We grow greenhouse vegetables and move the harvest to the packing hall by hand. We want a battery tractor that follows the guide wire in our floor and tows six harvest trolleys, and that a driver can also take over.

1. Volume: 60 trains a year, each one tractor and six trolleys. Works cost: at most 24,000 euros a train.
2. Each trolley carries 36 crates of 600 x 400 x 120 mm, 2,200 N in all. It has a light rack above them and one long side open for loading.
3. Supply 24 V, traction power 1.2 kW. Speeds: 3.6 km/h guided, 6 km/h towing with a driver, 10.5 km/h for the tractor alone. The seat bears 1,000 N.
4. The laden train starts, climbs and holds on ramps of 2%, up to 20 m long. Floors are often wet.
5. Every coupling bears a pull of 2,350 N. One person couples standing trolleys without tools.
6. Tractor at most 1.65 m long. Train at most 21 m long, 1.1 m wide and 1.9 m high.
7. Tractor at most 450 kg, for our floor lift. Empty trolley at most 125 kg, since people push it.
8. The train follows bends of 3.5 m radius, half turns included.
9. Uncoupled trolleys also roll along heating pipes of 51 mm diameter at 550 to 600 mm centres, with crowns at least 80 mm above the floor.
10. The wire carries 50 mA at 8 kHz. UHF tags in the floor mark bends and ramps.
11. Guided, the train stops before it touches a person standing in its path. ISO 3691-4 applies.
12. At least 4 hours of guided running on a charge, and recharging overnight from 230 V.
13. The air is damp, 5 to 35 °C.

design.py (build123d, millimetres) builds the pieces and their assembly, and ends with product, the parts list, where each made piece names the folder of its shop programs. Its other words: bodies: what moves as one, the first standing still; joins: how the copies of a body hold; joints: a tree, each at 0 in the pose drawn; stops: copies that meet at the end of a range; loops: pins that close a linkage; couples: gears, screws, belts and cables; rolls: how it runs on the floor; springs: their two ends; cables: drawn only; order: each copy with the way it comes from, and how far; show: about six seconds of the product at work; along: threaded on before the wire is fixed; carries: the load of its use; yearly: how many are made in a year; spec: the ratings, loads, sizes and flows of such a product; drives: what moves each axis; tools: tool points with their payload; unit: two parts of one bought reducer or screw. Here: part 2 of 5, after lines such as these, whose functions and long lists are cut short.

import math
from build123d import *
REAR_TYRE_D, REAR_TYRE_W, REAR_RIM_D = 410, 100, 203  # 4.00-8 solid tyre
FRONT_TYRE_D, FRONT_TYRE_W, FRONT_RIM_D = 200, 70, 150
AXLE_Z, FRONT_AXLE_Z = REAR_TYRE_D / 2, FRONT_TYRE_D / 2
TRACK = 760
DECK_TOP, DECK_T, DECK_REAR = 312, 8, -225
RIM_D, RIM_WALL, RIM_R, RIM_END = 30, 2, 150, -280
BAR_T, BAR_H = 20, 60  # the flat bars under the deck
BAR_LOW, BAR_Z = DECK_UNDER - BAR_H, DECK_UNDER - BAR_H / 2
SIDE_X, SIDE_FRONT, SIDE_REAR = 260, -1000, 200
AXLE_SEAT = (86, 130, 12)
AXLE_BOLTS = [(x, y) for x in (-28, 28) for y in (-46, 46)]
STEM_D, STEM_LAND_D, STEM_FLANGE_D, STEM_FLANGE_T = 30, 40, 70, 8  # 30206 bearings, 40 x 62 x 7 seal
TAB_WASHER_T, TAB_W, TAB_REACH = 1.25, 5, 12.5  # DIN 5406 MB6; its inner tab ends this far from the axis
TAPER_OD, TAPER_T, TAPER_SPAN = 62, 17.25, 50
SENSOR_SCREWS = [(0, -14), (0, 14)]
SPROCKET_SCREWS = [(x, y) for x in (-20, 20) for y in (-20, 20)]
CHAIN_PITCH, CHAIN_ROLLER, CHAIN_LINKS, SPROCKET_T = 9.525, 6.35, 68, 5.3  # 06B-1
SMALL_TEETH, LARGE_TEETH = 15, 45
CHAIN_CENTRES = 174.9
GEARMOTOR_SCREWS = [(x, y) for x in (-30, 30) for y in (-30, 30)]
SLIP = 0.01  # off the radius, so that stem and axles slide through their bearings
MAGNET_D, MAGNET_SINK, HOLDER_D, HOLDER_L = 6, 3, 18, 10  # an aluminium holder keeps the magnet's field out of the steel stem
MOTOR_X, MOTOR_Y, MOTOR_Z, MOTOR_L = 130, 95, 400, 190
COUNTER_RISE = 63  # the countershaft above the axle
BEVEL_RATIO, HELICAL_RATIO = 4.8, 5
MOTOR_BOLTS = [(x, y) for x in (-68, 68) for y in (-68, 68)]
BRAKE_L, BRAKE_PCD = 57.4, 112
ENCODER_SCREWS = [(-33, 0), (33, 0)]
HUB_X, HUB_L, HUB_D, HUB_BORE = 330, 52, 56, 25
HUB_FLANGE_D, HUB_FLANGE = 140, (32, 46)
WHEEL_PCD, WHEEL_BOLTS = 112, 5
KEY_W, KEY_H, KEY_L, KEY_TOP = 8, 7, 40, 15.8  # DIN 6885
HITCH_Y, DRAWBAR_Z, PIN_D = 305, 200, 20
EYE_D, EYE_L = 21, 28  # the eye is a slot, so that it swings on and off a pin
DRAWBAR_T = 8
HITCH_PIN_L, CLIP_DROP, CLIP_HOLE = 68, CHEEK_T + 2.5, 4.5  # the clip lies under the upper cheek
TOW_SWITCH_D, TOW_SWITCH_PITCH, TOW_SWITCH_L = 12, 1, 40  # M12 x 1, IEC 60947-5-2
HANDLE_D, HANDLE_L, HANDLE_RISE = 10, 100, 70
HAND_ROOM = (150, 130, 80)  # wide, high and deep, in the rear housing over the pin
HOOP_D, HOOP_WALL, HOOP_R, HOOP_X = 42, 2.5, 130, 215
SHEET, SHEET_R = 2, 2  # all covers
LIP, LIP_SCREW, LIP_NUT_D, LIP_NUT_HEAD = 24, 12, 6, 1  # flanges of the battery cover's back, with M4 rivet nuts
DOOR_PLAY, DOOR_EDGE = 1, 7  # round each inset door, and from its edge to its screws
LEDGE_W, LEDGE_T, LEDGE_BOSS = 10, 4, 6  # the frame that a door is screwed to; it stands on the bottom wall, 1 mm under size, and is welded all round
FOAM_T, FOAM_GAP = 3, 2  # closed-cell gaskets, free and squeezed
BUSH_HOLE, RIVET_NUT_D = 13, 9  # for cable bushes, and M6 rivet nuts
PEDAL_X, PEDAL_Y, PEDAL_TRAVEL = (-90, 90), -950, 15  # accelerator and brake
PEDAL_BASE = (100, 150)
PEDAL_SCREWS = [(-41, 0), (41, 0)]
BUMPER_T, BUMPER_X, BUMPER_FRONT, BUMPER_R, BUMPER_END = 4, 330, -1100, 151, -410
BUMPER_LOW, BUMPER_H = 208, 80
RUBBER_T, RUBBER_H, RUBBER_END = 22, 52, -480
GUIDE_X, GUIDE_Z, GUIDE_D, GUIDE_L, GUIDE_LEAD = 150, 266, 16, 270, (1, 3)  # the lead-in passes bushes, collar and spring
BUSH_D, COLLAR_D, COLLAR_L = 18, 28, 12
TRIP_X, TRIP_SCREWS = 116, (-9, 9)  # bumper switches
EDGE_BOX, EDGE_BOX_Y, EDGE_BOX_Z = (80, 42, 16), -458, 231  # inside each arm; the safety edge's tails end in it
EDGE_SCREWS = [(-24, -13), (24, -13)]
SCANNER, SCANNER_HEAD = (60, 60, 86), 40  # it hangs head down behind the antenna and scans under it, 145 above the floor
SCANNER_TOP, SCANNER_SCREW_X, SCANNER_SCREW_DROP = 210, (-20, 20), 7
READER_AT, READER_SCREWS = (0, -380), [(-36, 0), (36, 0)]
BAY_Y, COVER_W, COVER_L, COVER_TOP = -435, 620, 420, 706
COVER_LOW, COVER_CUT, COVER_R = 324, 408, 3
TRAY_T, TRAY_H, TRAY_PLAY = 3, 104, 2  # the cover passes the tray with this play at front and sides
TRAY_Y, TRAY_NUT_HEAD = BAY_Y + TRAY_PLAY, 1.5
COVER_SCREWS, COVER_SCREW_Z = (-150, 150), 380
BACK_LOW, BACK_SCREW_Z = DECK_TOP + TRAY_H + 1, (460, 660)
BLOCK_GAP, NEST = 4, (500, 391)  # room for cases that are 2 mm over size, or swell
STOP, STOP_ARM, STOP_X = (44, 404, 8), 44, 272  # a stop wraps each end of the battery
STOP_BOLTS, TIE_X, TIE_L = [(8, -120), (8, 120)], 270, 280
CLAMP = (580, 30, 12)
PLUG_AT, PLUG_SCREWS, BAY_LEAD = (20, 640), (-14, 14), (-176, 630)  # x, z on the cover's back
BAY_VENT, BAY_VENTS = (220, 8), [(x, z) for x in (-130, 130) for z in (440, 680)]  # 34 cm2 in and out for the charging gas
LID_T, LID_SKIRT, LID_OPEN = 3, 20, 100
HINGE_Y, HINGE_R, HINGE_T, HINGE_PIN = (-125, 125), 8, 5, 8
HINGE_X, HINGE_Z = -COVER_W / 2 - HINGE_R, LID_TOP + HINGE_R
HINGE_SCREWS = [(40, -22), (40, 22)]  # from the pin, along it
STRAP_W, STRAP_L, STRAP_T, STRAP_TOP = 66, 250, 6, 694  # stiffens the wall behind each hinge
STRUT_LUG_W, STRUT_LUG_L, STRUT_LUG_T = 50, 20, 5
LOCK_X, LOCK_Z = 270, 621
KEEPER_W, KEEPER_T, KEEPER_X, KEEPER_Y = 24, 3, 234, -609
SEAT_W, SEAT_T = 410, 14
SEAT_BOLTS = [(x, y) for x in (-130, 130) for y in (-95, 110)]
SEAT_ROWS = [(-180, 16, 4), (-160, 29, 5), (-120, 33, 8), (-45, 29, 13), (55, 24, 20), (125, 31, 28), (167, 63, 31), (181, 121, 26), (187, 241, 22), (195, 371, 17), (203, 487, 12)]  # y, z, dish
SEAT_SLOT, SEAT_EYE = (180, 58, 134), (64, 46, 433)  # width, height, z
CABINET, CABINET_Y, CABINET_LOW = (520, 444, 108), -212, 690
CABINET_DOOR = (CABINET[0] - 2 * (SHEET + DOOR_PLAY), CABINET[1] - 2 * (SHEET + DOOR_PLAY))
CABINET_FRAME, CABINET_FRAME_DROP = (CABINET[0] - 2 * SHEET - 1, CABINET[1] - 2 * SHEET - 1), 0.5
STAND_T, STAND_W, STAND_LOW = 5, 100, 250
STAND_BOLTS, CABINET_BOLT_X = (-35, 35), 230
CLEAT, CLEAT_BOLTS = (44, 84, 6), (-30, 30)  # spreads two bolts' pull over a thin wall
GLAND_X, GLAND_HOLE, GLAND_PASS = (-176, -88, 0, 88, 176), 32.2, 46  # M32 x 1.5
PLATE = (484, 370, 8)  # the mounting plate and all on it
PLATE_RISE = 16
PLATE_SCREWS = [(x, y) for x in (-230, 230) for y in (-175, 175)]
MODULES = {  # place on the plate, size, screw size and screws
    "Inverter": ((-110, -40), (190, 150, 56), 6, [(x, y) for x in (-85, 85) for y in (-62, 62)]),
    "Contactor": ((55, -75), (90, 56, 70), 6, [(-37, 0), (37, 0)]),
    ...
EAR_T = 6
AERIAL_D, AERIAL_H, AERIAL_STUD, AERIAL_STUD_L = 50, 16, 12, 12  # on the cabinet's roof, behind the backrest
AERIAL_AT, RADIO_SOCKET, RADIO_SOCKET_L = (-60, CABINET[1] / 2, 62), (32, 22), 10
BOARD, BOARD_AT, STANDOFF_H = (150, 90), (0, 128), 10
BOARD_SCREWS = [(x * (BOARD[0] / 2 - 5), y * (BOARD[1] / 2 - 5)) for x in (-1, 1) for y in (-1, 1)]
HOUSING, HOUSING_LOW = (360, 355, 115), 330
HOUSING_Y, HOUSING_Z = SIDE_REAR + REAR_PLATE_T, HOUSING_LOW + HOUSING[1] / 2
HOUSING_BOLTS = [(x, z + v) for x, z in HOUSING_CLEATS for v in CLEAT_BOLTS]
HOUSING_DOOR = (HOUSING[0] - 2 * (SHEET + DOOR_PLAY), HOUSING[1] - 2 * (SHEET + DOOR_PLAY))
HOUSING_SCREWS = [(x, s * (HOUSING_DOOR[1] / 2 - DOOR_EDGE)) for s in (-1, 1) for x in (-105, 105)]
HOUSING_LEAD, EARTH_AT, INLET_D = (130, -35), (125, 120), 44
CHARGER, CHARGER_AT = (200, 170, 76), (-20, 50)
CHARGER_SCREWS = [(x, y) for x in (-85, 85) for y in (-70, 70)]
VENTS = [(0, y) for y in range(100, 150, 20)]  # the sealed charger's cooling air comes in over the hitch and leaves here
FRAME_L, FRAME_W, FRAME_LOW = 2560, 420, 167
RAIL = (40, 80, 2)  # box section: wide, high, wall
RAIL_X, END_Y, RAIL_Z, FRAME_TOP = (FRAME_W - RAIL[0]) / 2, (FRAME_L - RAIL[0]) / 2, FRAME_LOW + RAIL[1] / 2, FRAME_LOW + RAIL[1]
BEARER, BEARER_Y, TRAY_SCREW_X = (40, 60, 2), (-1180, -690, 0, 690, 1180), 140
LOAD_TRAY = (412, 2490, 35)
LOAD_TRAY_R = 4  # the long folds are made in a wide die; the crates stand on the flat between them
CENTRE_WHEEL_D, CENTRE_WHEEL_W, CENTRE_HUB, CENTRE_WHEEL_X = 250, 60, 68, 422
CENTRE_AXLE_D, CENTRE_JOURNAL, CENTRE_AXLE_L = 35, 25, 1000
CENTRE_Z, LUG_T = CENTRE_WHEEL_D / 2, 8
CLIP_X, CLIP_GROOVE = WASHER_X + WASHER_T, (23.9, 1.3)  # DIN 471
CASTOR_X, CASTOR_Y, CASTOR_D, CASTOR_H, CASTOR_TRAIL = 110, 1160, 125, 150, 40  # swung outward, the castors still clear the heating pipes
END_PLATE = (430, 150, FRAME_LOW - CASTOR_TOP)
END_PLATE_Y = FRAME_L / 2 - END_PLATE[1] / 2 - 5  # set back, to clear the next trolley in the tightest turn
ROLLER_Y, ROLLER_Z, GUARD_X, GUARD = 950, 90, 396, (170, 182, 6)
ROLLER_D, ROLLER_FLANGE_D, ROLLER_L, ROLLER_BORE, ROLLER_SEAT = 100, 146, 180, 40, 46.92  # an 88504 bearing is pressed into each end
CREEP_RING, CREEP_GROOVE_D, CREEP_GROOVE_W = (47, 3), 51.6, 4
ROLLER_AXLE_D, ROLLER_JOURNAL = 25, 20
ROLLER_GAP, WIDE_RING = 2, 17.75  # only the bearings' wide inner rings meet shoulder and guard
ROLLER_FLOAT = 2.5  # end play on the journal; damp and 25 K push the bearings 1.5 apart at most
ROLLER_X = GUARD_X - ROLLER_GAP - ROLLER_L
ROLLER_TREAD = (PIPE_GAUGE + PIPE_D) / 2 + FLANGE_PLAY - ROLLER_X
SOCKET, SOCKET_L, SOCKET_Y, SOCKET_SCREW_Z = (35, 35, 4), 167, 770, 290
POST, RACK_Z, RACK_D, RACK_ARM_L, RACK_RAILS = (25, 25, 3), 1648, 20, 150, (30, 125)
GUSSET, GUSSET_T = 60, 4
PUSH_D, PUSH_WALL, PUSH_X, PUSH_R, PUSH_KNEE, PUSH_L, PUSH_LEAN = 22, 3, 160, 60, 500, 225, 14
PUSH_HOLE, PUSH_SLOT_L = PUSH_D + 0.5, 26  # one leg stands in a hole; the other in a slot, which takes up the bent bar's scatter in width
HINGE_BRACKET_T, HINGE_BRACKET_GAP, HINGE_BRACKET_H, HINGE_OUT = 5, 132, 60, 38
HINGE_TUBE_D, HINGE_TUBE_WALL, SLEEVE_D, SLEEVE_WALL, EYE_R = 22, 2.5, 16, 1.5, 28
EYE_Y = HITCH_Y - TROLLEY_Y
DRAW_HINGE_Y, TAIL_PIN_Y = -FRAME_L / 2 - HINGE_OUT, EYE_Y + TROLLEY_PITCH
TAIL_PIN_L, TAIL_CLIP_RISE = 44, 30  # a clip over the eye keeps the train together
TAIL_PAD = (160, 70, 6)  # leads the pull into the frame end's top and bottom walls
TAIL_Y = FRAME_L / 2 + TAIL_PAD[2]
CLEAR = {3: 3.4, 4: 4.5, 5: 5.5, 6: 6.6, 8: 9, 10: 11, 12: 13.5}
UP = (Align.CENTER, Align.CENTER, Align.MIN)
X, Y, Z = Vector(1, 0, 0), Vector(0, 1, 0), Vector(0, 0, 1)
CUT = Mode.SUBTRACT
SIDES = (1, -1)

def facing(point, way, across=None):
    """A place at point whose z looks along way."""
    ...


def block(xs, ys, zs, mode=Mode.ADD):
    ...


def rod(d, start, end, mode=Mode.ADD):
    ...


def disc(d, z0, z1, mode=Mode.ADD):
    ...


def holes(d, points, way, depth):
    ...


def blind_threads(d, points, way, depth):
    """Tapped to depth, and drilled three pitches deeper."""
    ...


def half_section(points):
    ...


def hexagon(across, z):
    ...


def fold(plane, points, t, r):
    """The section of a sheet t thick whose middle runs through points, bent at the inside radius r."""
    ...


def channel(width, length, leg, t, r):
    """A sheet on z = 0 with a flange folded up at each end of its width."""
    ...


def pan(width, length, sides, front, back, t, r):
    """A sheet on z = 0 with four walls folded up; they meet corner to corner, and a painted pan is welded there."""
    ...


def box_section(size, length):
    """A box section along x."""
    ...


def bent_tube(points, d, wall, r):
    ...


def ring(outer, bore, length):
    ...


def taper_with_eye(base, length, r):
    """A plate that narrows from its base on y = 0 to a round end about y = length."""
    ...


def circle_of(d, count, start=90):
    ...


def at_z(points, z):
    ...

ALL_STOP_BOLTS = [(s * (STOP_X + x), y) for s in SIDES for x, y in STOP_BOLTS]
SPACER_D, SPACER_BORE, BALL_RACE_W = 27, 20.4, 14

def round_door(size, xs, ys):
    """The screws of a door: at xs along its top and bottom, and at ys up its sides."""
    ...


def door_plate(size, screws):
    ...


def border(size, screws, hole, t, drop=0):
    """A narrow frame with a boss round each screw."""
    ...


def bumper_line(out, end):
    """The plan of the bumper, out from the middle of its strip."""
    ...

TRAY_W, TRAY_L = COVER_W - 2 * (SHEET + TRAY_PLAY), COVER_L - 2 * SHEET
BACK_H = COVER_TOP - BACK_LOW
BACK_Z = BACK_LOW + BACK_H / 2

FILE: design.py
BACK_SCREWS = [((s * COVER_W / 2, z - BACK_Z, LIP_SCREW), X * -s) for s in SIDES for z in BACK_SCREW_Z]  # the point on the cover's outside, and the way in


def make_battery_tray():
    with BuildPart() as tray:
        pan(TRAY_W, TRAY_L, TRAY_H, TRAY_H, TRAY_H, TRAY_T, TRAY_T)
        holes(CLEAR[8], at_z(ALL_STOP_BOLTS, 0), Z, TRAY_T)
        holes(RIVET_NUT_D, [(-TRAY_W / 2, BAY_Y + y - TRAY_Y, COVER_SCREW_Z - DECK_TOP) for y in COVER_SCREWS], X, TRAY_W)
    return tray.part


def make_battery_stop():
    with BuildPart() as stop:
        with BuildSketch():
            with Locations((-STOP_ARM / 2, 0)):
                RectangleRounded(STOP[0] + STOP_ARM, STOP[1], 3)
            with Locations((-STOP_X, 0)):
                RectangleRounded(*NEST, 4, mode=CUT)
        extrude(amount=STOP[2])
        holes(CLEAR[8], at_z(STOP_BOLTS, 0), Z, STOP[2])
        holes(8, [(TIE_X - STOP_X, 0, 0)], Z, STOP[2])
    return stop.part


def make_clamp_bar():
    with BuildPart() as bar:
        Box(*CLAMP)
        holes(CLEAR[8], [(s * TIE_X, 0, -CLAMP[2] / 2) for s in SIDES], Z, CLAMP[2])
    return bar.part


def make_cover():
    x, y = (COVER_W - SHEET) / 2, COVER_L / 2
    with BuildPart() as cover:
        extrude(fold(Plane.XY.offset(COVER_LOW - DECK_TOP), [(-x, y), (-x, SHEET / 2 - y), (x, SHEET / 2 - y), (x, y)], SHEET, COVER_R), amount=COVER_TOP - COVER_LOW, dir=Z)
        block((-COVER_W, COVER_W), (-y, 2 * SHEET + COVER_R + 2 - y), (0, COVER_CUT - DECK_TOP), CUT)
        holes(CLEAR[6], [(-COVER_W / 2, v, COVER_SCREW_Z - DECK_TOP) for v in COVER_SCREWS], X, COVER_W)
        holes(CLEAR[4], [(-COVER_W / 2, y - LIP_SCREW, z - DECK_TOP) for z in BACK_SCREW_Z], X, COVER_W)
        holes(CLEAR[5], [(-COVER_W / 2, h + v, HINGE_Z - u - DECK_TOP) for h in HINGE_Y for u, v in HINGE_SCREWS], X, SHEET)
        holes(19.3, [(LOCK_X, -y, LOCK_Z - DECK_TOP)], Y, SHEET)
    return cover.part


def make_cover_back():
    with BuildPart() as back:
        channel(COVER_W - 2 * (SHEET + LIP_NUT_HEAD), BACK_H, LIP, SHEET, SHEET_R)  # the cover's open ends spring on to the heads of its rivet nuts
        for point, way in BACK_SCREWS:
            holes(LIP_NUT_D, [point], way, 3 * SHEET)
        holes(GLAND_HOLE, [(BAY_LEAD[0], BAY_LEAD[1] - BACK_Z, 0)], Z, SHEET)
        holes(CLEAR[4], [(PLUG_AT[0], PLUG_AT[1] + v - BACK_Z, 0) for v in PLUG_SCREWS], Z, SHEET)
        with BuildSketch():
            with Locations(*[(x, z - BACK_Z) for x, z in BAY_VENTS]):
                SlotOverall(*BAY_VENT)
        extrude(amount=SHEET, mode=CUT)
    return back.part


def make_hinge_strap():
    with BuildPart() as strap:
        extrude(taper_with_eye(STRAP_W, STRAP_L, 18), amount=STRAP_T)
        holes(5, [(v, STRAP_TOP - HINGE_Z + u, 0) for u, v in HINGE_SCREWS], Z, STRAP_T)
    return strap.part


def make_strut_lug():
    with BuildPart() as lug:
        extrude(taper_with_eye(STRUT_LUG_W, STRUT_LUG_L, 10), amount=STRUT_LUG_T)
        holes(CLEAR[6], [(0, STRUT_LUG_L, 0)], Z, STRUT_LUG_T)
    return lug.part


def make_lid():
    t, x, y = LID_T, COVER_W / 2, COVER_L / 2
    with BuildPart() as lid:
        extrude(fold(Plane.YZ, [(-y - 1.5 * t, t - LID_SKIRT), (-y - 1.5 * t, t / 2), (y + 1.5 * t, t / 2), (y + 1.5 * t, t - LID_SKIRT)], t, t), amount=x, both=True)
        extrude(fold(Plane.XZ, [(0, t / 2), (x + 1.5 * t, t / 2), (x + 1.5 * t, t - LID_SKIRT)], t, t), amount=y, both=True)
        holes(CLEAR[8], at_z(SEAT_BOLTS, 0), Z, t)
        holes(CLEAR[5], [(HINGE_X + u, h + v, 0) for h in HINGE_Y for u, v in HINGE_SCREWS], Z, t)
        holes(BUSH_HOLE, [(0, 0, 0)], Z, t)  # for the seat switch's lead
    return lid.part


def make_keeper():
    t, foot = KEEPER_T, LOCK_Z - 8.5 - COVER_TOP
    with BuildPart() as keeper:
        extrude(fold(Plane.YZ, [(0, 0), (0, foot - t / 2), (-22, foot - t / 2)], t, t), amount=KEEPER_W / 2, both=True)
    return keeper.part


# ======== Cabinet and rear housing; they lie on their front walls, y up
CABINET_BOLTS = [(s * CABINET_BOLT_X, v) for s in SIDES for v in CLEAT_BOLTS]
DOOR_SCREWS = round_door(CABINET_DOOR, (-170, 0, 170), (-140, 0, 140))


def make_stand():
    x, high = SIDE_X + BAR_T / 2 + STAND_T / 2, CABINET_LOW - STAND_LOW
    with BuildPart() as stand:
        extrude(fold(Plane.XZ, [(-x, -high), (-x, -STAND_T / 2), (x, -STAND_T / 2), (x, -high)], STAND_T, STAND_T), amount=STAND_W / 2, both=True)
        holes(CLEAR[8], [(-2 * x, y, BAR_Z - CABINET_LOW) for y in STAND_BOLTS], X, 4 * x)
        holes(CLEAR[8], at_z(CABINET_BOLTS, 0), -Z, STAND_T)
        holes(GLAND_PASS, [(u, 0, 0) for u in GLAND_X], -Z, STAND_T)
    return stand.part


def make_cleat():
    with BuildPart() as cleat:
        with BuildSketch():
            RectangleRounded(*CLEAT[:2], 4)
        extrude(amount=CLEAT[2])
        holes(CLEAR[8], [(0, v, 0) for v in CLEAT_BOLTS], Z, CLEAT[2])
    return cleat.part


def make_cabinet():
    w, h, d = CABINET
    with BuildPart() as cabinet:
        pan(w, h, d, d, d, SHEET, SHEET_R)
        holes(CLEAR[6], [(x, y + PLATE_RISE, 0) for x, y in PLATE_SCREWS], Z, SHEET)
        holes(CLEAR[8], [(x, -h / 2, d / 2 + v) for x, v in CABINET_BOLTS], Y, SHEET)
        holes(GLAND_HOLE, [(x, -h / 2, d / 2) for x in GLAND_X], Y, SHEET)
        holes(AERIAL_STUD + 0.5, [AERIAL_AT], -Y, SHEET)
    return cabinet.part


def make_cabinet_frame():
    return border(CABINET_FRAME, DOOR_SCREWS, 4, LEDGE_T, CABINET_FRAME_DROP)


def make_cabinet_gasket():
    return border(CABINET_DOOR, DOOR_SCREWS, CLEAR[4], FOAM_T)


def make_cabinet_door():
    with BuildPart() as door:
        door_plate(CABINET_DOOR, DOOR_SCREWS)
    return door.part


def make_mounting_plate():
    with BuildPart() as plate:
        with BuildSketch():
            RectangleRounded(*PLATE[:2], 6)
        extrude(amount=PLATE[2])
        holes(6, at_z(PLATE_SCREWS, 0), Z, PLATE[2])
        holes(3, [(BOARD_AT[0] + x, BOARD_AT[1] + y, 0) for x, y in BOARD_SCREWS], Z, PLATE[2])
        for at, _, d, screws in MODULES.values():
            holes(d, [(at[0] + x, at[1] + y, 0) for x, y in screws], Z, PLATE[2])
    return plate.part


def make_rear_housing():
    w, h, d = HOUSING
    with BuildPart() as housing:
        pan(w, h, d, d, d, SHEET, SHEET_R)
        with BuildSketch(Plane.XZ.offset(h / 2)):
            with Locations((0, d)):
                RectangleRounded(HAND_ROOM[0], 2 * HAND_ROOM[2], 20)
        extrude(amount=-SHEET, mode=CUT)
        holes(CLEAR[5], at_z([EARTH_AT], 0), Z, SHEET)
        holes(CLEAR[8], [(x, z - HOUSING_Z, 0) for x, z in HOUSING_BOLTS], Z, SHEET)
        holes(CLEAR[5], [(CHARGER_AT[0] + x, CHARGER_AT[1] + y, 0) for x, y in CHARGER_SCREWS], Z, SHEET)
        holes(GLAND_HOLE, at_z([HOUSING_LEAD], 0), Z, SHEET)
    return housing.part


def make_housing_tab():
    with BuildPart() as tab:
        with BuildSketch():
            Rectangle(30, 2 * (DOOR_EDGE + DOOR_PLAY))
            fillet(vertices().group_by(Axis.Y)[0], 4)
        extrude(amount=LEDGE_T)
        disc(4, 0, LEDGE_T, CUT)
    return tab.part


def make_rear_cover():
    with BuildPart() as cover:
        door_plate(HOUSING_DOOR, HOUSING_SCREWS)
        with BuildSketch():
            with Locations(*VENTS):
                SlotOverall(220, 6)
            with Locations((-CHARGER_AT[0], CHARGER_AT[1])):
                Circle(INLET_D / 2 + 2)  # the charger's mains inlet
            with Locations((0, -HOUSING[1] / 2)):
                RectangleRounded(HAND_ROOM[0], 2 * HAND_ROOM[1], 30)
        extrude(amount=SHEET, mode=CUT)
    return cover.part


# ======== Trolley
def mitred(length):
    """A frame member along x, its long side toward +y."""
    box_section(RAIL, length + RAIL[0])
    with BuildSketch():
        Polygon((-length / 2 + RAIL[0], -RAIL[0]), (length / 2 - RAIL[0], -RAIL[0]), (length / 2 + RAIL[0], RAIL[0]), (-length / 2 - RAIL[0], RAIL[0]), align=None)
        outline = faces()[0]
    extrude(outline, amount=RAIL[1], both=True, mode=Mode.INTERSECT)


def make_rail():
    with BuildPart() as rail:
        mitred(2 * END_Y)
    return rail.part


def make_nose_end():
    with BuildPart() as end:
        mitred(2 * RAIL_X)  # no holes, so that no push bar can stand here
    return end.part


def make_frame_end():
    with BuildPart() as end:
        mitred(2 * RAIL_X)
        holes(PUSH_HOLE, [(-PUSH_X, 0, -RAIL[1] / 2)], Z, RAIL[1])
        with BuildSketch():
            with Locations((PUSH_X, 0)):
                SlotOverall(PUSH_SLOT_L, PUSH_HOLE)
        extrude(amount=RAIL[1] / 2, both=True, mode=CUT)
    return end.part


OUTRIGGER_L = GUARD_X - FRAME_W / 2


def make_outrigger():
    with BuildPart() as outrigger:
        box_section(RAIL, OUTRIGGER_L)
        holes(6, [(0, 0, -RAIL[1] / 2)], Z, 2 * RAIL[2])  # vent
    return outrigger.part


def make_bearer():
    with BuildPart() as bearer:
        box_section(BEARER, FRAME_W)
        holes(4, [(s * TRAY_SCREW_X, 0, BEARER[1] / 2) for s in SIDES], -Z, 2 * BEARER[2])
    return bearer.part


def make_guard():
    w, h, t = GUARD
    top = FRAME_TOP + 4 - ROLLER_Z
    with BuildPart() as guard:
        with BuildSketch():
            Polygon((-w / 2, top), (-w / 2, top - h + 30), (30 - w / 2, top - h), (w / 2 - 30, top - h), (w / 2, top - h + 30), (w / 2, top), align=None)
            fillet(vertices(), 15)
        extrude(amount=t)
        disc(CLEAR[10], 0, t, CUT)
    return guard.part


def make_axle_lug():
    with BuildPart() as lug:
        extrude(taper_with_eye(140, FRAME_TOP - 12 - CENTRE_Z, 34), amount=LUG_T)
        holes(CENTRE_AXLE_D + 0.4, [(0, FRAME_TOP - 12 - CENTRE_Z, 0)], Z, LUG_T)
    return lug.part


def make_end_plate():
    with BuildPart() as plate:
        with BuildSketch():
            RectangleRounded(*END_PLATE[:2], 8)
        extrude(amount=END_PLATE[2])
        holes(12, [(s * CASTOR_X, CASTOR_Y - END_PLATE_Y, 0) for s in SIDES], Z, END_PLATE[2])
    return plate.part


def make_socket():
    with BuildPart() as socket:
        box_section(SOCKET, SOCKET_L)
        holes(CLEAR[8], [(SOCKET_SCREW_Z - FRAME_LOW - SOCKET_L / 2, 0, -SOCKET[1] / 2)], Z, 2 * SOCKET[2])
    return socket.part


CENTRE_AXLE_PROFILE = [(CENTRE_AXLE_D / 2, CENTRE_WHEEL_X - 0.5), (CENTRE_JOURNAL / 2 - 0.05, CENTRE_WHEEL_X - 0.5), (CENTRE_JOURNAL / 2 - 0.05, CENTRE_AXLE_L / 2 - 1), (CENTRE_JOURNAL / 2 - 1.05, CENTRE_AXLE_L / 2)]


def double_ended(profile):
    """The half section of an axle whose two ends are alike."""
    return half_section([(0, -profile[-1][1]), *[(r, -z) for r, z in profile[::-1]], *profile, (0, profile[-1][1])])


def make_centre_axle():
    d, wide = CLIP_GROOVE
    with BuildPart() as axle:
        revolve(double_ended(CENTRE_AXLE_PROFILE), Axis.Z)
        for s in SIDES:
            revolve(half_section([(d / 2, s * CLIP_X), (d, s * CLIP_X), (d, s * (CLIP_X + wide)), (d / 2, s * (CLIP_X + wide))]), Axis.Z, mode=CUT)
    return axle.part


ROLLER_SHOULDER = ROLLER_X - ROLLER_GAP - ROLLER_FLOAT
ROLLER_AXLE_PROFILE = [(ROLLER_AXLE_D / 2, ROLLER_SHOULDER), (ROLLER_JOURNAL / 2 - SLIP, ROLLER_SHOULDER), (ROLLER_JOURNAL / 2 - SLIP, GUARD_X - 0.5), (ROLLER_JOURNAL / 2 - SLIP - 0.5, GUARD_X)]
ROLLER_THREAD = 24


def make_roller_axle():
    with BuildPart() as axle:
        revolve(double_ended(ROLLER_AXLE_PROFILE), Axis.Z)
        for s in SIDES:
            blind_threads(10, [(0, 0, s * GUARD_X)], Z * -s, ROLLER_THREAD)
    return axle.part


ROLLER_PROFILE = [(ROLLER_D / 2 - 3, 0), (ROLLER_D / 2, 3), (ROLLER_D / 2, ROLLER_TREAD), (ROLLER_FLANGE_D / 2, ROLLER_TREAD + 3), (ROLLER_FLANGE_D / 2, ROLLER_L - 3), (ROLLER_FLANGE_D / 2 - 3, ROLLER_L)]
ROLLER_SEAT_PROFILE = [(ROLLER_SEAT / 2 + 1, 0), (ROLLER_SEAT / 2, 1), (ROLLER_SEAT / 2, BALL_RACE_W), (ROLLER_BORE / 2, BALL_RACE_W)]
CREEP_GROOVES = [(z - CREEP_GROOVE_W / 2, z + CREEP_GROOVE_W / 2) for z in (BALL_RACE_W / 2, ROLLER_L - BALL_RACE_W / 2)]


def make_roller():
    with BuildPart() as roller:
        revolve(half_section([*ROLLER_PROFILE, *[(r, ROLLER_L - z) for r, z in ROLLER_SEAT_PROFILE], *ROLLER_SEAT_PROFILE[::-1]]), Axis.Z)
        for low, high in CREEP_GROOVES:
            disc(CREEP_GROOVE_D, low, high, CUT)
    return roller.part


def make_hinge_bracket():
    t, reach = HINGE_BRACKET_T, HINGE_OUT + 20
    with BuildPart() as bracket:
        channel(HINGE_BRACKET_GAP + 2 * t, HINGE_BRACKET_H, reach, t, t)
        fillet(edges().filter_by(Axis.X).group_by(Axis.Z)[-1], 15)
        holes(12.5, [(-HINGE_BRACKET_GAP, 0, HINGE_OUT)], X, 2 * HINGE_BRACKET_GAP)
    return bracket.part


HINGE_TUBE_L = HINGE_BRACKET_GAP - 2
DRAWBAR_L = DRAW_HINGE_Y - HINGE_TUBE_D / 2 - EYE_Y


def make_hinge_tube():
    return ring(HINGE_TUBE_D, HINGE_TUBE_D - 2 * HINGE_TUBE_WALL, HINGE_TUBE_L)


def make_hinge_sleeve():
    return ring(SLEEVE_D, SLEEVE_D - 2 * SLEEVE_WALL, HINGE_BRACKET_GAP)


def make_drawbar():
    with BuildPart() as drawbar:
        extrude(taper_with_eye(HINGE_TUBE_L - 10, DRAWBAR_L + (EYE_L - EYE_D) / 2, EYE_R), amount=DRAWBAR_T)
        with BuildSketch():
            Polygon((-30, 24), (30, 24), (14, DRAWBAR_L - 50), (-14, DRAWBAR_L - 50), align=None)
            fillet(vertices(), 10)
        extrude(amount=DRAWBAR_T, mode=CUT)
        with BuildSketch():
            with Locations((0, DRAWBAR_L)):
                SlotOverall(EYE_L, EYE_D, rotation=90)
        extrude(amount=DRAWBAR_T, mode=CUT)
    return drawbar.part


def make_tail_plate():
    with BuildPart() as plate:
        extrude(taper_with_eye(TAIL_PAD[0] - 12, TAIL_PIN_Y - TAIL_Y, EYE_R), amount=DRAWBAR_T)
        holes(PIN_D + 0.4, [(0, TAIL_PIN_Y - TAIL_Y, 0)], Z, DRAWBAR_T)
    return plate.part


def make_tail_pad():
    with BuildPart() as pad:
        with BuildSketch():
            RectangleRounded(*TAIL_PAD[:2], 6)
        extrude(amount=TAIL_PAD[2])
    return pad.part


TAIL_PIN_PROFILE = [(PIN_D / 2, 0), (PIN_D / 2, TAIL_PIN_L - 8), (PIN_D / 2 - 4, TAIL_PIN_L)]


def make_tail_pin():
    with BuildPart() as pin:
        revolve(half_section([(0, 0), *TAIL_PIN_PROFILE, (0, TAIL_PIN_L)]), Axis.Z)
        holes(CLIP_HOLE, [(-PIN_D, 0, TAIL_CLIP_RISE)], X, 2 * PIN_D)
    return pin.part


TRAY_SCREWS = [(s * TRAY_SCREW_X, y) for s in SIDES for y in BEARER_Y[::2]]


def make_load_tray():
    w, length, lip = LOAD_TRAY
    with BuildPart() as tray:
        pan(w, length, lip, lip, lip, SHEET, LOAD_TRAY_R)
        holes(CLEAR[5], at_z(TRAY_SCREWS, 0), Z, SHEET)
    return tray.part


POST_L = RACK_Z - FRAME_LOW
RACK_RAIL_L = 2 * SOCKET_Y - POST[0]
TUBE_WALL = 2


def rack_member(length):
    """A box section that runs along -x from a mitre at the origin, its long side toward +y."""
    side = POST[0]
    box_section(POST, 2 * length)
    with BuildSketch():
        Polygon((-length, -side), (-side, -side), (side, side), (-length, side), align=None)
        outline = faces()[0]
    extrude(outline, amount=side, both=True, mode=Mode.INTERSECT)


def make_post():
    with BuildPart() as post:
        rack_member(POST_L)
    return post.part


def make_rack_rail():
    with BuildPart() as rail:
        rod(RACK_D, (-RACK_RAIL_L / 2, 0, 0), (RACK_RAIL_L / 2, 0, 0))
        rod(RACK_D - 2 * TUBE_WALL, (-RACK_RAIL_L / 2, 0, 0), (RACK_RAIL_L / 2, 0, 0), CUT)
        holes(10, [(s * (RACK_RAIL_L / 2 - 30), 0, -RACK_D / 2) for s in SIDES], Z, RACK_D / 2)  # vents
    return rail.part


def make_rack_arm():
    with BuildPart() as arm:
        rack_member(RACK_ARM_L)
    return arm.part


def make_rack_gusset():
    with BuildPart() as gusset:
        with BuildSketch():
            Polygon((10, 0), (GUSSET, 0), (GUSSET, 6), (6, GUSSET), (0, GUSSET), (0, 10), align=None)  # the clipped corner lets the zinc run off
        extrude(amount=GUSSET_T / 2, both=True)
    return gusset.part

PUSH_TOP = (PUSH_L * math.sin(math.radians(PUSH_LEAN)), PUSH_KNEE + PUSH_L * math.cos(math.radians(PUSH_LEAN)))
PUSH_PATH = [(PUSH_X, 0, 0), (PUSH_X, 0, PUSH_KNEE), (PUSH_X, *PUSH_TOP), (-PUSH_X, *PUSH_TOP), (-PUSH_X, 0, PUSH_KNEE), (-PUSH_X, 0, 0)]


def make_push_bar():
    with BuildPart() as bar:
        bent_tube(PUSH_PATH, PUSH_D, PUSH_WALL, PUSH_R)
    return bar.part


# ======== Standard parts
ACROSS_FLATS = {3: 5.5, 4: 7, 5: 8, 6: 10, 8: 13, 10: 16, 12: 18, 16: 24, 20: 30}


def shank(d, length):
    revolve(half_section([(0, 0), (0, -length), (d / 2 - 0.4, -length), (d / 2, 0.4 - length), (d / 2, 0)]), Axis.Z)


def make_hex_bolt(d, length):  # ISO 4017
    with BuildPart() as bolt:
        extrude(hexagon(ACROSS_FLATS[d], 0), amount={8: 5.3, 10: 6.4, 12: 7.5}[d])
        shank(d, length)
    return bolt.part


def make_button_screw(d, length):  # ISO 7380
    r, high = {4: (3.8, 2.2), 5: (4.75, 2.75), 6: (5.25, 3.3), 8: (7, 4.4)}[d]
    with BuildPart() as screw:
        revolve(half_section([(0, 0), (r, 0), (r, 0.15 * high), (0.85 * r, 0.55 * high), (0.45 * r, high), (0, high)]), Axis.Z)
        shank(d, length)
        extrude(hexagon(0.62 * d, 0.4 * high), amount=high, mode=CUT)
    return screw.part


def make_cap_screw(d, length):  # ISO 4762
    with BuildPart() as screw:
        disc({3: 5.5, 4: 7, 6: 10}[d], 0, d)
        shank(d, length)
        extrude(hexagon(0.8 * d, 0.45 * d), amount=d, mode=CUT)
    return screw.part


def make_tray_screw():
    with BuildPart() as screw:
        revolve(half_section([(0, -13), (0.5, -13), (2.4, -9.2), (2.4, 0), (4.55, 0), (4.55, 2.3), (3, 4), (0, 4)]), Axis.Z)
    return screw.part


def make_set_screw(d, length):  # ISO 4026
    with BuildPart() as screw:
        shank(d, length)
        extrude(hexagon(d / 2, 0), amount=-0.4 * length, mode=CUT)
    return screw.part


def make_lock_nut(d):  # ISO 7040
    steel, high = {4: (3.2, 5), 5: (4.7, 6.2), 6: (5.2, 7), 8: (6.8, 9.2), 12: (10.8, 14.4), 16: (14.8, 19.6), 20: (18, 24)}[d]
    with BuildPart() as nut:
        extrude(hexagon(ACROSS_FLATS[d], 0), amount=steel)
        disc(0.9 * ACROSS_FLATS[d], steel, high)
        disc(d, 0, high, CUT)
    return nut.part


def make_plain_nut(d, across, high):
    with BuildPart() as nut:
        extrude(hexagon(across, 0), amount=high)
        disc(d, 0, high, CUT)
    return nut.part


def make_tie_rod():
    with BuildPart() as tie:
        disc(8, -TIE_L, 0)
    return tie.part


def make_magnet():
    with BuildPart() as magnet:
        disc(MAGNET_D, 0, 3)
    return magnet.part


def make_standoff():
    with BuildPart() as standoff:
        extrude(hexagon(5.5, 0), amount=STANDOFF_H)
        shank(3, 6)
        disc(3, STANDOFF_H - 7, STANDOFF_H, CUT)
    return standoff.part


def make_cable_gland():
    with BuildPart() as gland:
        extrude(hexagon(36, 0), amount=8.4)
        revolve(half_section([(0, -9), (16, -9), (16, 14), (18, 14), (18, 28), (14, 35), (0, 35)]), Axis.Z)
        disc(22, -9, 35, CUT)
    return gland.part


def make_lead_gland():
    with BuildPart() as gland:
        extrude(hexagon(15, 0), amount=3.5)
        revolve(half_section([(0, -8), (6, -8), (6, 5.5), (8.4, 5.5), (8.4, 16), (6, 22), (0, 22)]), Axis.Z)
        disc(5, -8, 22, CUT)
    return gland.part


def make_cable_bush(length):
    with BuildPart() as bush:
        revolve(half_section([(5, 1.5), (8, 1.5), (8, 0), (BUSH_HOLE / 2 + 0.02, 0), (BUSH_HOLE / 2 + 0.02, -length), (5, -length)]), Axis.Z)
    return bush.part


def make_rivet_nut():
    return ring(RIVET_NUT_D, 6, 11)


def make_headed_nut(d, body, length, head, high):  # as set
    with BuildPart() as nut:
        disc(head, 0, high)
        disc(body, -length, 0)
        disc(d, -length, high, CUT)
    return nut.part


def make_pin_handle():
    with BuildPart() as handle:
        disc(HANDLE_D, -HANDLE_L / 2, HANDLE_L / 2)
        chamfer(edges().filter_by(GeomType.CIRCLE), 1)
    return handle.part


def make_hoop_bush():
    bore = HOOP_D - 2 * HOOP_WALL
    with BuildPart() as bush:
        revolve(half_section([(bore / 2 - 2, 2), (HOOP_D / 2, 2), (HOOP_D / 2, 0), (bore / 2 + 0.02, 0), (bore / 2 + 0.02, -12), (bore / 2 - 2, -12)]), Axis.Z)
    return bush.part


def make_rim_plug():
    with BuildPart() as plug:
        disc(RIM_D, 0, 4)
        fillet(edges().sort_by(Axis.Z)[-1], 3)
        disc(RIM_D - 2 * RIM_WALL + 0.04, -12, 0)
        disc(RIM_D - 4 * RIM_WALL, -12, 0, CUT)
    return plug.part


def make_box_plug(size):
    wide, high, wall = size
    with BuildPart() as plug:
        with BuildSketch():
            RectangleRounded(wide, high, 1.5 * wall)
        extrude(amount=3)
        with BuildSketch():
            RectangleRounded(wide - 2 * wall + 0.04, high - 2 * wall + 0.04, 0.6 * wall)
            Rectangle(wide - 4 * wall, high - 4 * wall, mode=CUT)
        extrude(amount=-8)
    return plug.part


def make_circlip():
    with BuildPart() as clip:
        with BuildSketch():
            with Locations((-0.6, 0)):
                Circle(15.6)
            with Locations((15, 0)):
                RectangleRounded(6, 12, 2)
            Circle(CLIP_GROOVE[0] / 2, mode=CUT)
            Rectangle(40, 2, align=(Align.MIN, Align.CENTER), mode=CUT)
        extrude(amount=1.2)
    return clip.part


def make_r_clip():
    with BuildPart() as clip:
        with BuildLine() as path:
            Line((26, 0), (-32, 0))
            ThreePointArc((-32, 0), (-42, 10), (-32, 20))
            Spline((-32, 20), (-14, 8), (0, 12), (14, 8), (26, 13), tangents=((1, 0), (1, 0.6)))
        with BuildSketch(Plane((26, 0, 0), z_dir=X)):
            Circle(2)
        sweep(path=path.line)
    return clip.part


def make_key():
    with BuildPart() as key:
        with BuildSketch(Plane.YZ.offset(HUB_BORE / 2 - 4)):
            SlotOverall(KEY_L, KEY_W, rotation=90)
        extrude(amount=KEY_H)
    return key.part


def make_collar():
    with BuildPart() as collar:
        add(ring(COLLAR_D, GUIDE_D + 0.04, COLLAR_L))
        holes(6, [(0, 0, COLLAR_L / 2)], Y, COLLAR_D)
    return collar.part


# ======== Bought units of the steering
def make_taper_cup():
    with BuildPart() as cup:
        revolve(half_section([(24.8, 0), (TAPER_OD / 2 - 1, 0), (TAPER_OD / 2, 1), (TAPER_OD / 2, 14), (28.2, 14)]), Axis.Z)
    return cup.part


def make_taper_cone():
    with BuildPart() as cone:
        revolve(half_section([(STEM_D / 2, 1.25), (19, 1.25), (19, 3.3), (25.55, 3.3), (28.15, 14), (23, 14), (23, TAPER_T), (STEM_D / 2 + 1, TAPER_T), (STEM_D / 2, TAPER_T - 1)]), Axis.Z)
    return cone.part


def make_head_seal():
    with BuildPart() as seal:
        revolve(half_section([(STEM_LAND_D / 2, 0), (TAPER_OD / 2, 0), (TAPER_OD / 2, 7), (29, 7), (29, 2), (23, 2), (23, 6), (STEM_LAND_D / 2, 6)]), Axis.Z)
    return seal.part


def make_stem_nut():
    with BuildPart() as nut:
        add(ring(45, STEM_D, 7))
        with PolarLocations(22.5, 4):
            Box(4, TAB_W, 14, mode=CUT)
    return nut.part


def make_tab_washer():
    with BuildPart() as washer:
        with BuildSketch():
            Circle(19)
            with PolarLocations(21, 12, 360 / 13, 360 * 12 / 13):
                Rectangle(7, TAB_W - 0.2)
            Circle(STEM_D / 2 + 0.05, mode=CUT)
            with Locations((0, TAB_REACH)):
                Rectangle(TAB_W, 4, align=(Align.CENTER, Align.MIN))
        extrude(amount=TAB_WASHER_T)
        across = (0.1 - TAB_W / 2, TAB_W / 2 - 0.1)
        block((18, 20.6), across, (0, TAB_WASHER_T))
        block((20.6, 20.6 + TAB_WASHER_T), across, (0, 4.5))
    return washer.part


def make_angle_sensor():
    with BuildPart() as sensor:
        disc(40, -6, 0)
        holes(4, at_z(SENSOR_SCREWS, 0), -Z, 6)
    return sensor.part


def pitch_radius(teeth):
    return CHAIN_PITCH / 2 / math.sin(math.pi / teeth)


def chain_pins():
    """The chain's pins; the large sprocket is at the origin and the small one on +y."""
    big, small = pitch_radius(LARGE_TEETH), pitch_radius(SMALL_TEETH)
    a = math.asin((big - small) / CHAIN_CENTRES)
    wrap = SMALL_TEETH * (0.5 - a / math.pi)
    run = (CHAIN_LINKS - wrap - LARGE_TEETH * (0.5 + a / math.pi)) / 2
    out = Vector(math.cos(a), math.sin(a))
    pins = []
    for k in range(CHAIN_LINKS // 2 + 1):
        past = k - wrap / 2
        if past < 0:
            pins.append(Y * CHAIN_CENTRES + (Y * small).rotate(Axis.Z, -k * 360 / SMALL_TEETH))
        elif past < run:
            pins.append((Y * CHAIN_CENTRES + out * small) * (1 - past / run) + out * big * (past / run))
        else:
            pins.append((Y * -big).rotate(Axis.Z, (CHAIN_LINKS // 2 - k) * 360 / LARGE_TEETH))
    return pins + [Vector(-p.X, p.Y) for p in pins[-2:0:-1]]


def make_chain():
    pins = chain_pins()
    links = [Location((p + q) / 2, (0, 0, math.degrees(math.atan2(q.Y - p.Y, q.X - p.X)))) for p, q in zip(pins, pins[1:] + pins[:1])]
    with BuildPart() as chain:
        for first, z, t in ((0, 2.9, 1.3), (1, 4.3, 1.1)):
            with BuildSketch(Plane.XY.offset(z), Plane.XY.offset(-z - t)):
                with Locations(*links[first::2]):
                    SlotCenterToCenter(CHAIN_PITCH, 8.2)
            extrude(amount=t)
        with Locations(*pins):
            Cylinder(CHAIN_ROLLER / 2, 11.6)
    return chain.part


def sprocket_outline(teeth):
    """A tooth gap looks along +y."""
    r = pitch_radius(teeth)
    with BuildSketch(Plane.XY.offset(-SPROCKET_T / 2)) as sketch:
        Circle(r + 2)
        with PolarLocations(r, teeth, 90):
            Circle(CHAIN_ROLLER / 2 + 0.06, mode=CUT)
            Polygon((-1.3, -2.9), (3, -4.7), (3, 4.7), (-1.3, 2.9), align=None, mode=CUT)
    return sketch.sketch


def make_large_sprocket():
    with BuildPart() as sprocket:
        extrude(sprocket_outline(LARGE_TEETH).rotate(Axis.Z, 180), amount=SPROCKET_T)
        holes(STEM_LAND_D + 0.1, [(0, 0, -5)], Z, 10)
        holes(CLEAR[6], at_z(SPROCKET_SCREWS, -5), Z, 10)
    return sprocket.part


def make_small_sprocket():
    with BuildPart() as sprocket:
        extrude(sprocket_outline(SMALL_TEETH), amount=SPROCKET_T)
        disc(34, -22, 0)
        disc(15, -22, 5, CUT)
        block((-9.8, 0), (-2.5, 2.5), (-22, 5), CUT)
        holes(5, [(0, 0, -13)], X, 20)
    return sprocket.part


def make_gearmotor_case():
    with BuildPart() as case:
        with BuildSketch():
            with Locations((0, 8)):
                RectangleRounded(80, 96, 10)
        extrude(amount=54)
        disc(30, -4, 0)
        rod(54, (-40, 28, 29), (-160, 28, 29))
        rod(44, (-160, 28, 29), (-174, 28, 29))
        disc(15.1, -4, 46, CUT)
        disc(50, 14, 34, CUT)
        holes(6, at_z(GEARMOTOR_SCREWS, 0), Z, 14)
    return case.part


def make_gearmotor_shaft():
    with BuildPart() as shaft:
        disc(15, -40, 45)
        disc(48, 14.2, 33.8)  # worm wheel
        block((-9.5, 0), (-2.5, 2.5), (-38, -16))  # key
    return shaft.part


def make_front_rim():
    h = FRONT_TYRE_W / 2
    with BuildPart() as rim:
        half = [(21, h - BALL_RACE_W), (23.49, h - BALL_RACE_W), (23.49, h), (31, h), (33, 6), (66, 6), (69, h - 2), (FRONT_RIM_D / 2, h - 2)]
        revolve(half_section(half + [(r, -z) for r, z in half[::-1]]), Axis.Z)
        holes(24, at_z(circle_of(100, 6), -h), Z, 2 * h)
    return rim.part


def make_front_tyre():
    with BuildPart() as tyre:
        with BuildSketch(Plane.XZ):
            with Locations((FRONT_RIM_D / 2, 0)):
                Rectangle((FRONT_TYRE_D - FRONT_RIM_D) / 2, FRONT_TYRE_W, align=(Align.MIN, Align.CENTER))
            fillet(vertices().group_by(Axis.X)[-1], 14)
        revolve(axis=Axis.Z)
    return tyre.part


# ======== Bought units of the rear drive; the transaxle's origin is the middle of the axle
COUNTER = Vector(0, MOTOR_Y, COUNTER_RISE)
FLANGE_RISE, PAD_RISE, PAD_T = MOTOR_Z - AXLE_Z, BAR_LOW - AXLE_SEAT[2] - AXLE_Z, 12
WHEEL_GEAR_R = COUNTER.length * HELICAL_RATIO / (HELICAL_RATIO + 1)


def make_transaxle_case():
    neck = Vector(MOTOR_X, MOTOR_Y, 0)
    with BuildPart() as case:
        rod(214, X * -2, X * 62)
        rod(228, X * 24, X * 36)  # the joint of the two halves
        rod(124, X * -90, X * 90)
        rod(50, X * -310, X * 310)
        rod(76, COUNTER + X * -16, COUNTER + X * 198)
        rod(140, COUNTER + X * 92, COUNTER + X * 160)
        rod(66, neck + Z * COUNTER_RISE, neck + Z * FLANGE_RISE)
        with BuildSketch(Plane.XY.offset(FLANGE_RISE)):
            with Locations(neck):
                RectangleRounded(166, 166, 15)
        extrude(amount=-14)
        rod(16, (12, -30, 90), (12, -30, 122))  # breather
        rod(20, (12, 0, -100), (12, 0, -113))  # drain plug
        for s in SIDES:
            rod(70, X * s * 305, X * s * (HUB_X - 1))
            block((s * SIDE_X - AXLE_SEAT[0] / 2, s * SIDE_X + AXLE_SEAT[0] / 2), (-AXLE_SEAT[1] / 2, AXLE_SEAT[1] / 2), (PAD_RISE - PAD_T, PAD_RISE))
        rod(198, X * 6, X * 54, CUT)
        rod(108, X * -64, X * 64, CUT)
        rod(75, X * -80, X * 80, CUT)
        rod(36, X * -HUB_X, X * HUB_X, CUT)
        rod(60, COUNTER + X * 6, COUNTER + X * 176, CUT)
        rod(47, COUNTER + X * -8, COUNTER + X * 190, CUT)
        rod(126, COUNTER + X * 99, COUNTER + X * 156, CUT)
        rod(47, neck + Z * COUNTER_RISE, neck + Z * FLANGE_RISE, CUT)
        for s in SIDES:
            rod(55, X * s * 309, X * s * HUB_X, CUT)
            holes(CLEAR[10], [(s * SIDE_X + x, y, PAD_RISE) for x, y in AXLE_BOLTS], -Z, PAD_T)
        holes(8, [(MOTOR_X + x, MOTOR_Y + y, FLANGE_RISE) for x, y in MOTOR_BOLTS], -Z, 14)
    return case.part


def make_differential():
    with BuildPart() as cage:
        disc(92, -63, 63)
        disc(45, -80, 80)
        disc(2 * WHEEL_GEAR_R - 0.2, 15, 45)
        revolve(half_section([(52, 15), (80, 15), (80, 24), (52, 24)]), Axis.Z, mode=CUT)
        disc(76, -31, 31, CUT)
        disc(30.2, -80, 80, CUT)
        rod(12, X * -40, X * 40)
        with Locations(facing(X * 14.4, X), facing(X * -14.4, -X)):
            Cone(14, 30, 16, align=UP)
    return cage.part


def make_half_shaft():
    with BuildPart() as shaft:
        end = HUB_X + HUB_L
        revolve(half_section([(0, 14.4), (14, 14.4), (30, 30.4), (15, 30.4), (15, HUB_X), (HUB_BORE / 2, HUB_X), (HUB_BORE / 2, end - 2), (10, end - 2), (10, end + 29), (9, end + 30), (0, end + 30)]), Axis.Z)
        with Locations((0, 0, HUB_X + HUB_L / 2 - 1)):
            add(make_key(), mode=CUT)
    return shaft.part


def make_countershaft():
    with BuildPart() as shaft:
        disc(20, -8, 190)
        disc(2 * WHEEL_GEAR_R / HELICAL_RATIO - 0.2, 6.2, 50)
        disc(26, 50, 175.8)
        revolve(half_section([(0, 103), (60, 103), (60, MOTOR_X - 12.8), (42, MOTOR_X - 9), (42, 112), (0, 112)]), Axis.Z)
    return shaft.part


def make_input_shaft():
    with BuildPart() as shaft:
        top = FLANGE_RISE - COUNTER_RISE - 3.2
        revolve(half_section([(0, 42), (8.7, 42), (12.5, 60), (12.5, top - 9.6), (16, top - 9.6), (16, top), (0, top)]), Axis.Z)
        extrude(hexagon(14.1, top), amount=-26, mode=CUT)  # the motor's spline
    return shaft.part


def brake_screws():
    return circle_of(BRAKE_PCD, 3)


def make_motor_case():
    with BuildPart() as case:
        with BuildSketch():
            RectangleRounded(166, 166, 15)
        extrude(amount=12)
        disc(46.9, -3, 0)
        disc(140, 12, MOTOR_L)
        with BuildSketch(Plane.XY.offset(30)):
            with PolarLocations(72, 24, 7.5):
                Rectangle(10, 4)
        extrude(amount=MOTOR_L - 50)
        with Locations(Rot(0, 0, -45)):
            block((66, 78), (-26, 26), (70, 150))  # the pad for the rating plate
        block((-100, -66), (-40, 40), (110, 160))
        for y in (-26, 0, 26):
            rod(8, (-100, y, 135), (-114, y, 135))  # U, V, W
        disc(128, 22, MOTOR_L - 22, CUT)
        disc(47, 8, MOTOR_L - 8, CUT)
        disc(22, -3, MOTOR_L, CUT)
        holes(CLEAR[8], at_z(MOTOR_BOLTS, 0), Z, 12)
        holes(6, at_z(brake_screws(), MOTOR_L), -Z, 16)
    return case.part


def make_motor_stator():
    with BuildPart() as stator:
        revolve(half_section([(40, 50), (45, 50), (45, 30), (60, 30), (60, 50), (64, 50), (64, 140), (60, 140), (60, 160), (45, 160), (45, 140), (40, 140)]), Axis.Z)
    return stator.part


def make_motor_rotor():
    with BuildPart() as rotor:
        disc(20, -3, MOTOR_L + 40)
        disc(26, 22.2, MOTOR_L - 22.2)
        disc(79, 44, 146)
        extrude(hexagon(14, -3), amount=-25)
        block((0, 12.5), (-3, 3), (MOTOR_L + 10, MOTOR_L + 28))  # the brake's key
        disc(12, MOTOR_L + 40, MOTOR_L + BRAKE_L + 16)
        block((5, 7), (-7, 7), (MOTOR_L + 45, MOTOR_L + BRAKE_L + 16), CUT)  # the encoder's flat
    return rotor.part


def make_brake_body():
    with BuildPart() as body:
        disc(128, 0, 9)
        disc(128, 18.2, 25)
        disc(120, 25, 26)
        disc(128, 26, BRAKE_L)
        for x, y in brake_screws():
            rod(10, (x, y, 9), (x, y, 18.2))
        rod(8, (0, -60, 40), (0, -72, 40))
        disc(40, 0, BRAKE_L, CUT)
        holes(6.4, at_z(brake_screws(), 0), Z, BRAKE_L)
        holes(4, at_z(ENCODER_SCREWS, BRAKE_L), -Z, 10)
    return body.part


def make_brake_disc():
    with BuildPart() as rotor:
        disc(96, 9.25, 17.95)
        disc(34, 9.25, 29)
        disc(20, 0, 30, CUT)
        block((0, 12.8), (-3, 3), (0, 30), CUT)
    return rotor.part


def make_encoder_body():
    with BuildPart() as body:
        with BuildSketch():
            SlotOverall(78, 14)
        extrude(amount=EAR_T)
        disc(54, 0, 22)
        disc(44, 4, 18, CUT)
        disc(18.2, 0, 4, CUT)
        holes(CLEAR[4], at_z(ENCODER_SCREWS, 0), Z, EAR_T)
    return body.part


def make_encoder_disc():
    with BuildPart() as wheel:
        disc(18, 0.5, 17.8)
        disc(42, 4.2, 8)
        disc(12, 0, 17.8, CUT)
        block((5, 7), (-4, 4), (0.5, 17.8))
    return wheel.part


def make_rear_rim():
    r, seat = REAR_RIM_D / 2, HUB_X + HUB_FLANGE[1] - TRACK / 2
    with BuildPart() as rim:
        revolve(half_section([(HUB_D / 2 + 0.2, seat), (76, seat), (r - 5, seat + 16), (r - 5, -46), (r + 10, -46), (r + 10, -41), (r, -41), (r, 41), (r + 10, 41), (r + 10, 46), (r - 5, 46),
                              (r - 5, seat + 24), (74, seat + 6), (HUB_D / 2 + 0.2, seat + 6)]), Axis.Z)
        holes(CLEAR[12], at_z(circle_of(WHEEL_PCD, WHEEL_BOLTS), seat), Z, 6)
    return rim.part


def make_rear_tyre():
    r, big, h = REAR_RIM_D / 2, REAR_TYRE_D / 2, REAR_TYRE_W / 2
    with BuildPart() as tyre:
        with BuildSketch(Plane.XZ):
            with BuildLine():
                Polyline((r + 10, -44), (r + 10, -41), (r, -41), (r, 41), (r + 10, 41), (r + 10, 44))
                for s in SIDES:
                    ThreePointArc((r + 10, s * 44), (150, s * h), (big - 20, s * 45))
                    ThreePointArc((big - 20, s * 45), (big - 5.5, s * 36), (big, s * 22))
                Line((big, -22), (big, 22))
            make_face()
            with Locations((big, -16), (big, 0), (big, 16)):
                Rectangle(10, 4, mode=CUT)
        revolve(axis=Axis.Z)
    return tyre.part


# ======== Bought parts of the body
def seat_section(point, tangent, dish):
    half, t = SEAT_W / 2 - SEAT_T / 2, SEAT_T / 2
    plane = Plane(point, x_dir=-X, z_dir=tangent)
    return Wire([Edge.make_three_point_arc(*[plane.from_local_coords(p) for p in arc]) for arc in (
        ((-half, dish + t), (0, t), (half, dish + t)), ((half, dish + t), (half + t, dish), (half, dish - t)),
        ((half, dish - t), (0, -t), (-half, dish - t)), ((-half, dish - t), (-half - t, dish), (-half, dish + t)))])


def make_seat():
    spine = Edge.make_spline([Vector(0, y, z) for y, z, _ in SEAT_ROWS])
    marks = [spine.param_at_point((0, y, z)) for y, z, _ in SEAT_ROWS[1:-1]]
    marks = list(zip([0, *marks, 1], [row[2] for row in SEAT_ROWS]))

    def dish(u):
        return next(p + (q - p) * (u - a) / (b - a) for (a, p), (b, q) in zip(marks, marks[1:]) if u <= b)

    with BuildPart() as seat:
        add(Solid.make_loft([seat_section(spine @ (k / 28), spine % (k / 28), dish(k / 28)) for k in range(29)]))
        top, front = SEAT_ROWS[-1][1] - 3, SEAT_ROWS[0][0] + 4
        with BuildSketch(Plane.XZ):
            with Locations((0, top - 400)):
                Rectangle(SEAT_W + 60, 900)
            with Locations((0, top - 400)):
                RectangleRounded(SEAT_W + 4, 800, 45, mode=CUT)
            with Locations((0, SEAT_SLOT[2])):
                RectangleRounded(*SEAT_SLOT[:2], 22)
            with Locations((0, SEAT_EYE[2])):
                SlotOverall(*SEAT_EYE[:2])
        extrude(amount=300, both=True, mode=CUT)
        with BuildSketch():
            Rectangle(SEAT_W + 60, 600)
            with Locations((0, front + 300)):
                RectangleRounded(SEAT_W + 4, 600, 70, mode=CUT)
        extrude(amount=100, both=True, mode=CUT)
        with BuildSketch():
            with Locations((0, 12)):
                RectangleRounded(350, 290, 40)
        extrude(amount=24)
        for s in SIDES:  # the gussets between pan and back
            with BuildSketch(Plane.YZ.offset(s * 186)):
                Polygon((-110, 0), (182, 0), (166, 110), (146, 76), (112, 52), (55, 41), (-110, 38), align=None)
            extrude(amount=-s * 14)
        holes(8, at_z(SEAT_BOLTS, 0), Z, 16)
    return seat.part


def make_bumper_rubber():
    line = [(x, y, 0) for x, y in bumper_line(BUMPER_T / 2, RUBBER_END)]
    with BuildPart() as rubber:
        with BuildLine() as path:
            FilletPolyline(*line, radius=BUMPER_R + BUMPER_T)
        with BuildSketch(Plane(line[0], x_dir=X, z_dir=-Y)):
            Rectangle(RUBBER_T, RUBBER_H, align=(Align.MIN, Align.CENTER))
            fillet(vertices().group_by(Axis.X)[-1], 15)
        sweep(path=path.line)
        holes(17, [(s * GUIDE_X, 0, GUIDE_Z - BUMPER_LOW - BUMPER_H + RUBBER_H / 2) for s in SIDES], -Y, 7)
    return rubber.part


def make_bumper_switch():
    with BuildPart() as switch:
        Box(36, 26, 12, align=UP)
        holes(CLEAR[4], [(x, 0, 0) for x in TRIP_SCREWS], Z, 12)
    return switch.part


def make_edge_box():
    with BuildPart() as box:
        with BuildSketch():
            RectangleRounded(*EDGE_BOX[:2], 4)
        extrude(amount=-EDGE_BOX[2])
        holes(5, at_z(EDGE_SCREWS, 0), -Z, 10)
    return box.part


SCANNER_HOLES = [Vector(x, -SCANNER[1] / 2, -SCANNER_SCREW_DROP) for x in SCANNER_SCREW_X]


def make_obstacle_sensor():
    wide, deep, high = SCANNER
    with BuildPart() as sensor:
        with BuildSketch():
            RectangleRounded(wide, deep, 5)
        extrude(amount=SCANNER_HEAD - high)
        revolve(half_section([(0, -high), (22, -high), (24, 2 - high), (28, SCANNER_HEAD - high), (0, SCANNER_HEAD - high)]), Axis.Z)  # the window
        holes(4, SCANNER_HOLES, Y, 10)
    return sensor.part


def make_tow_switch():
    with BuildPart() as switch:
        disc(TOW_SWITCH_D, 0, TOW_SWITCH_L - 12)
        disc(10, 0, TOW_SWITCH_L)  # its angled plug
    return switch.part


def make_aerial():
    with BuildPart() as aerial:
        disc(AERIAL_D, 0, AERIAL_H)
        fillet(edges().sort_by(Axis.Z)[-1], 8)
        disc(AERIAL_STUD, -AERIAL_STUD_L, 0)
    return aerial.part


def make_tag_reader():
    with BuildPart() as reader:
        with BuildSketch():
            RectangleRounded(90, 70, 8)
        extrude(amount=24)
        holes(CLEAR[4], at_z(READER_SCREWS, 0), Z, 24)
    return reader.part


PEDAL_PIVOT = Vector(0, 60, 18)
PEDAL_RISE = 25


def make_pedal_base():
    with BuildPart() as base:
        with BuildSketch():
            RectangleRounded(*PEDAL_BASE, 6)
        extrude(amount=EAR_T)
        block((-22, 22), (-PEDAL_BASE[1] / 2, -30), (EAR_T, 24))  # the sensor
        with Locations(Pos(PEDAL_PIVOT) * Rot(PEDAL_TRAVEL - PEDAL_RISE, 0, 0)):
            block((-8, 8), (-120, -104), (-20, -4))  # the stop
        for s in SIDES:
            block((s * 30.3, s * 36), (PEDAL_PIVOT.Y - 9, PEDAL_PIVOT.Y + 9), (EAR_T, PEDAL_PIVOT.Z + 8))
        rod(8, PEDAL_PIVOT - X * 36, PEDAL_PIVOT + X * 36)
        holes(CLEAR[6], at_z(PEDAL_SCREWS, 0), Z, EAR_T)
    return base.part


def make_pedal_treadle():
    with BuildPart() as treadle:
        block((-30, 30), (-135, 0), (-4, 4))
        for y in range(-125, -20, 15):
            block((-26, 26), (y, y + 6), (4, 6))
        rod(18, X * -30, X * 30)
        rod(8.1, X * -30, X * 30, CUT)
    return treadle.part


def make_horn():
    with BuildPart() as horn:
        revolve(half_section([(0, 0), (12, 0), (20, 14), (35, 16), (35, 26), (24, 32), (0, 32)]), Axis.Z)
        disc(6, 0, 12, CUT)
    return horn.part


def panel_body(depth):
    """The barrel of a 22 mm panel device, with its M22 x 1 thread; the panel's face is z = 0."""
    disc(22, -14, 0)
    disc(19, -depth, -14)


def make_stop_button():
    with BuildPart() as button:
        revolve(half_section([(0, 0), (15, 0), (15, 8), (10, 10), (10, 16), (20, 17), (20, 24), (14, 29), (0, 31)]), Axis.Z)
        panel_body(40)
    return button.part


def make_key_switch():
    with BuildPart() as switch:
        disc(29, 0, 8)
        block((-1.2, 1.2), (-11, 11), (8, 30))
        panel_body(40)
    return switch.part


def make_selector():
    with BuildPart() as switch:
        disc(29, 0, 9)
        block((-4, 4), (-13, 13), (9, 22))
        panel_body(40)
    return switch.part


def make_push_button():
    with BuildPart() as button:
        disc(29, 0, 8)
        disc(22, 8, 13)
        panel_body(40)
    return button.part


def make_lamp():
    with BuildPart() as lamp:
        disc(72, 0, 30)
        fillet(edges().sort_by(Axis.Z)[-1], 22)
        panel_body(22)
    return lamp.part


def make_gauge():
    with BuildPart() as gauge:
        Box(48, 32, 8, align=UP)
        block((-19, 19), (-10, 10), (7, 8), CUT)
        panel_body(30)
    return gauge.part


def make_hand_encoder():
    with BuildPart() as body:
        disc(34, 0, 6)
        panel_body(34)
        disc(10.1, -20, 6, CUT)
        disc(14, -20, -15, CUT)
    return body.part


def make_hand_shaft():
    with BuildPart() as shaft:
        disc(10, -19.8, 26)
        disc(13.6, -19.8, -15.1)
    return shaft.part
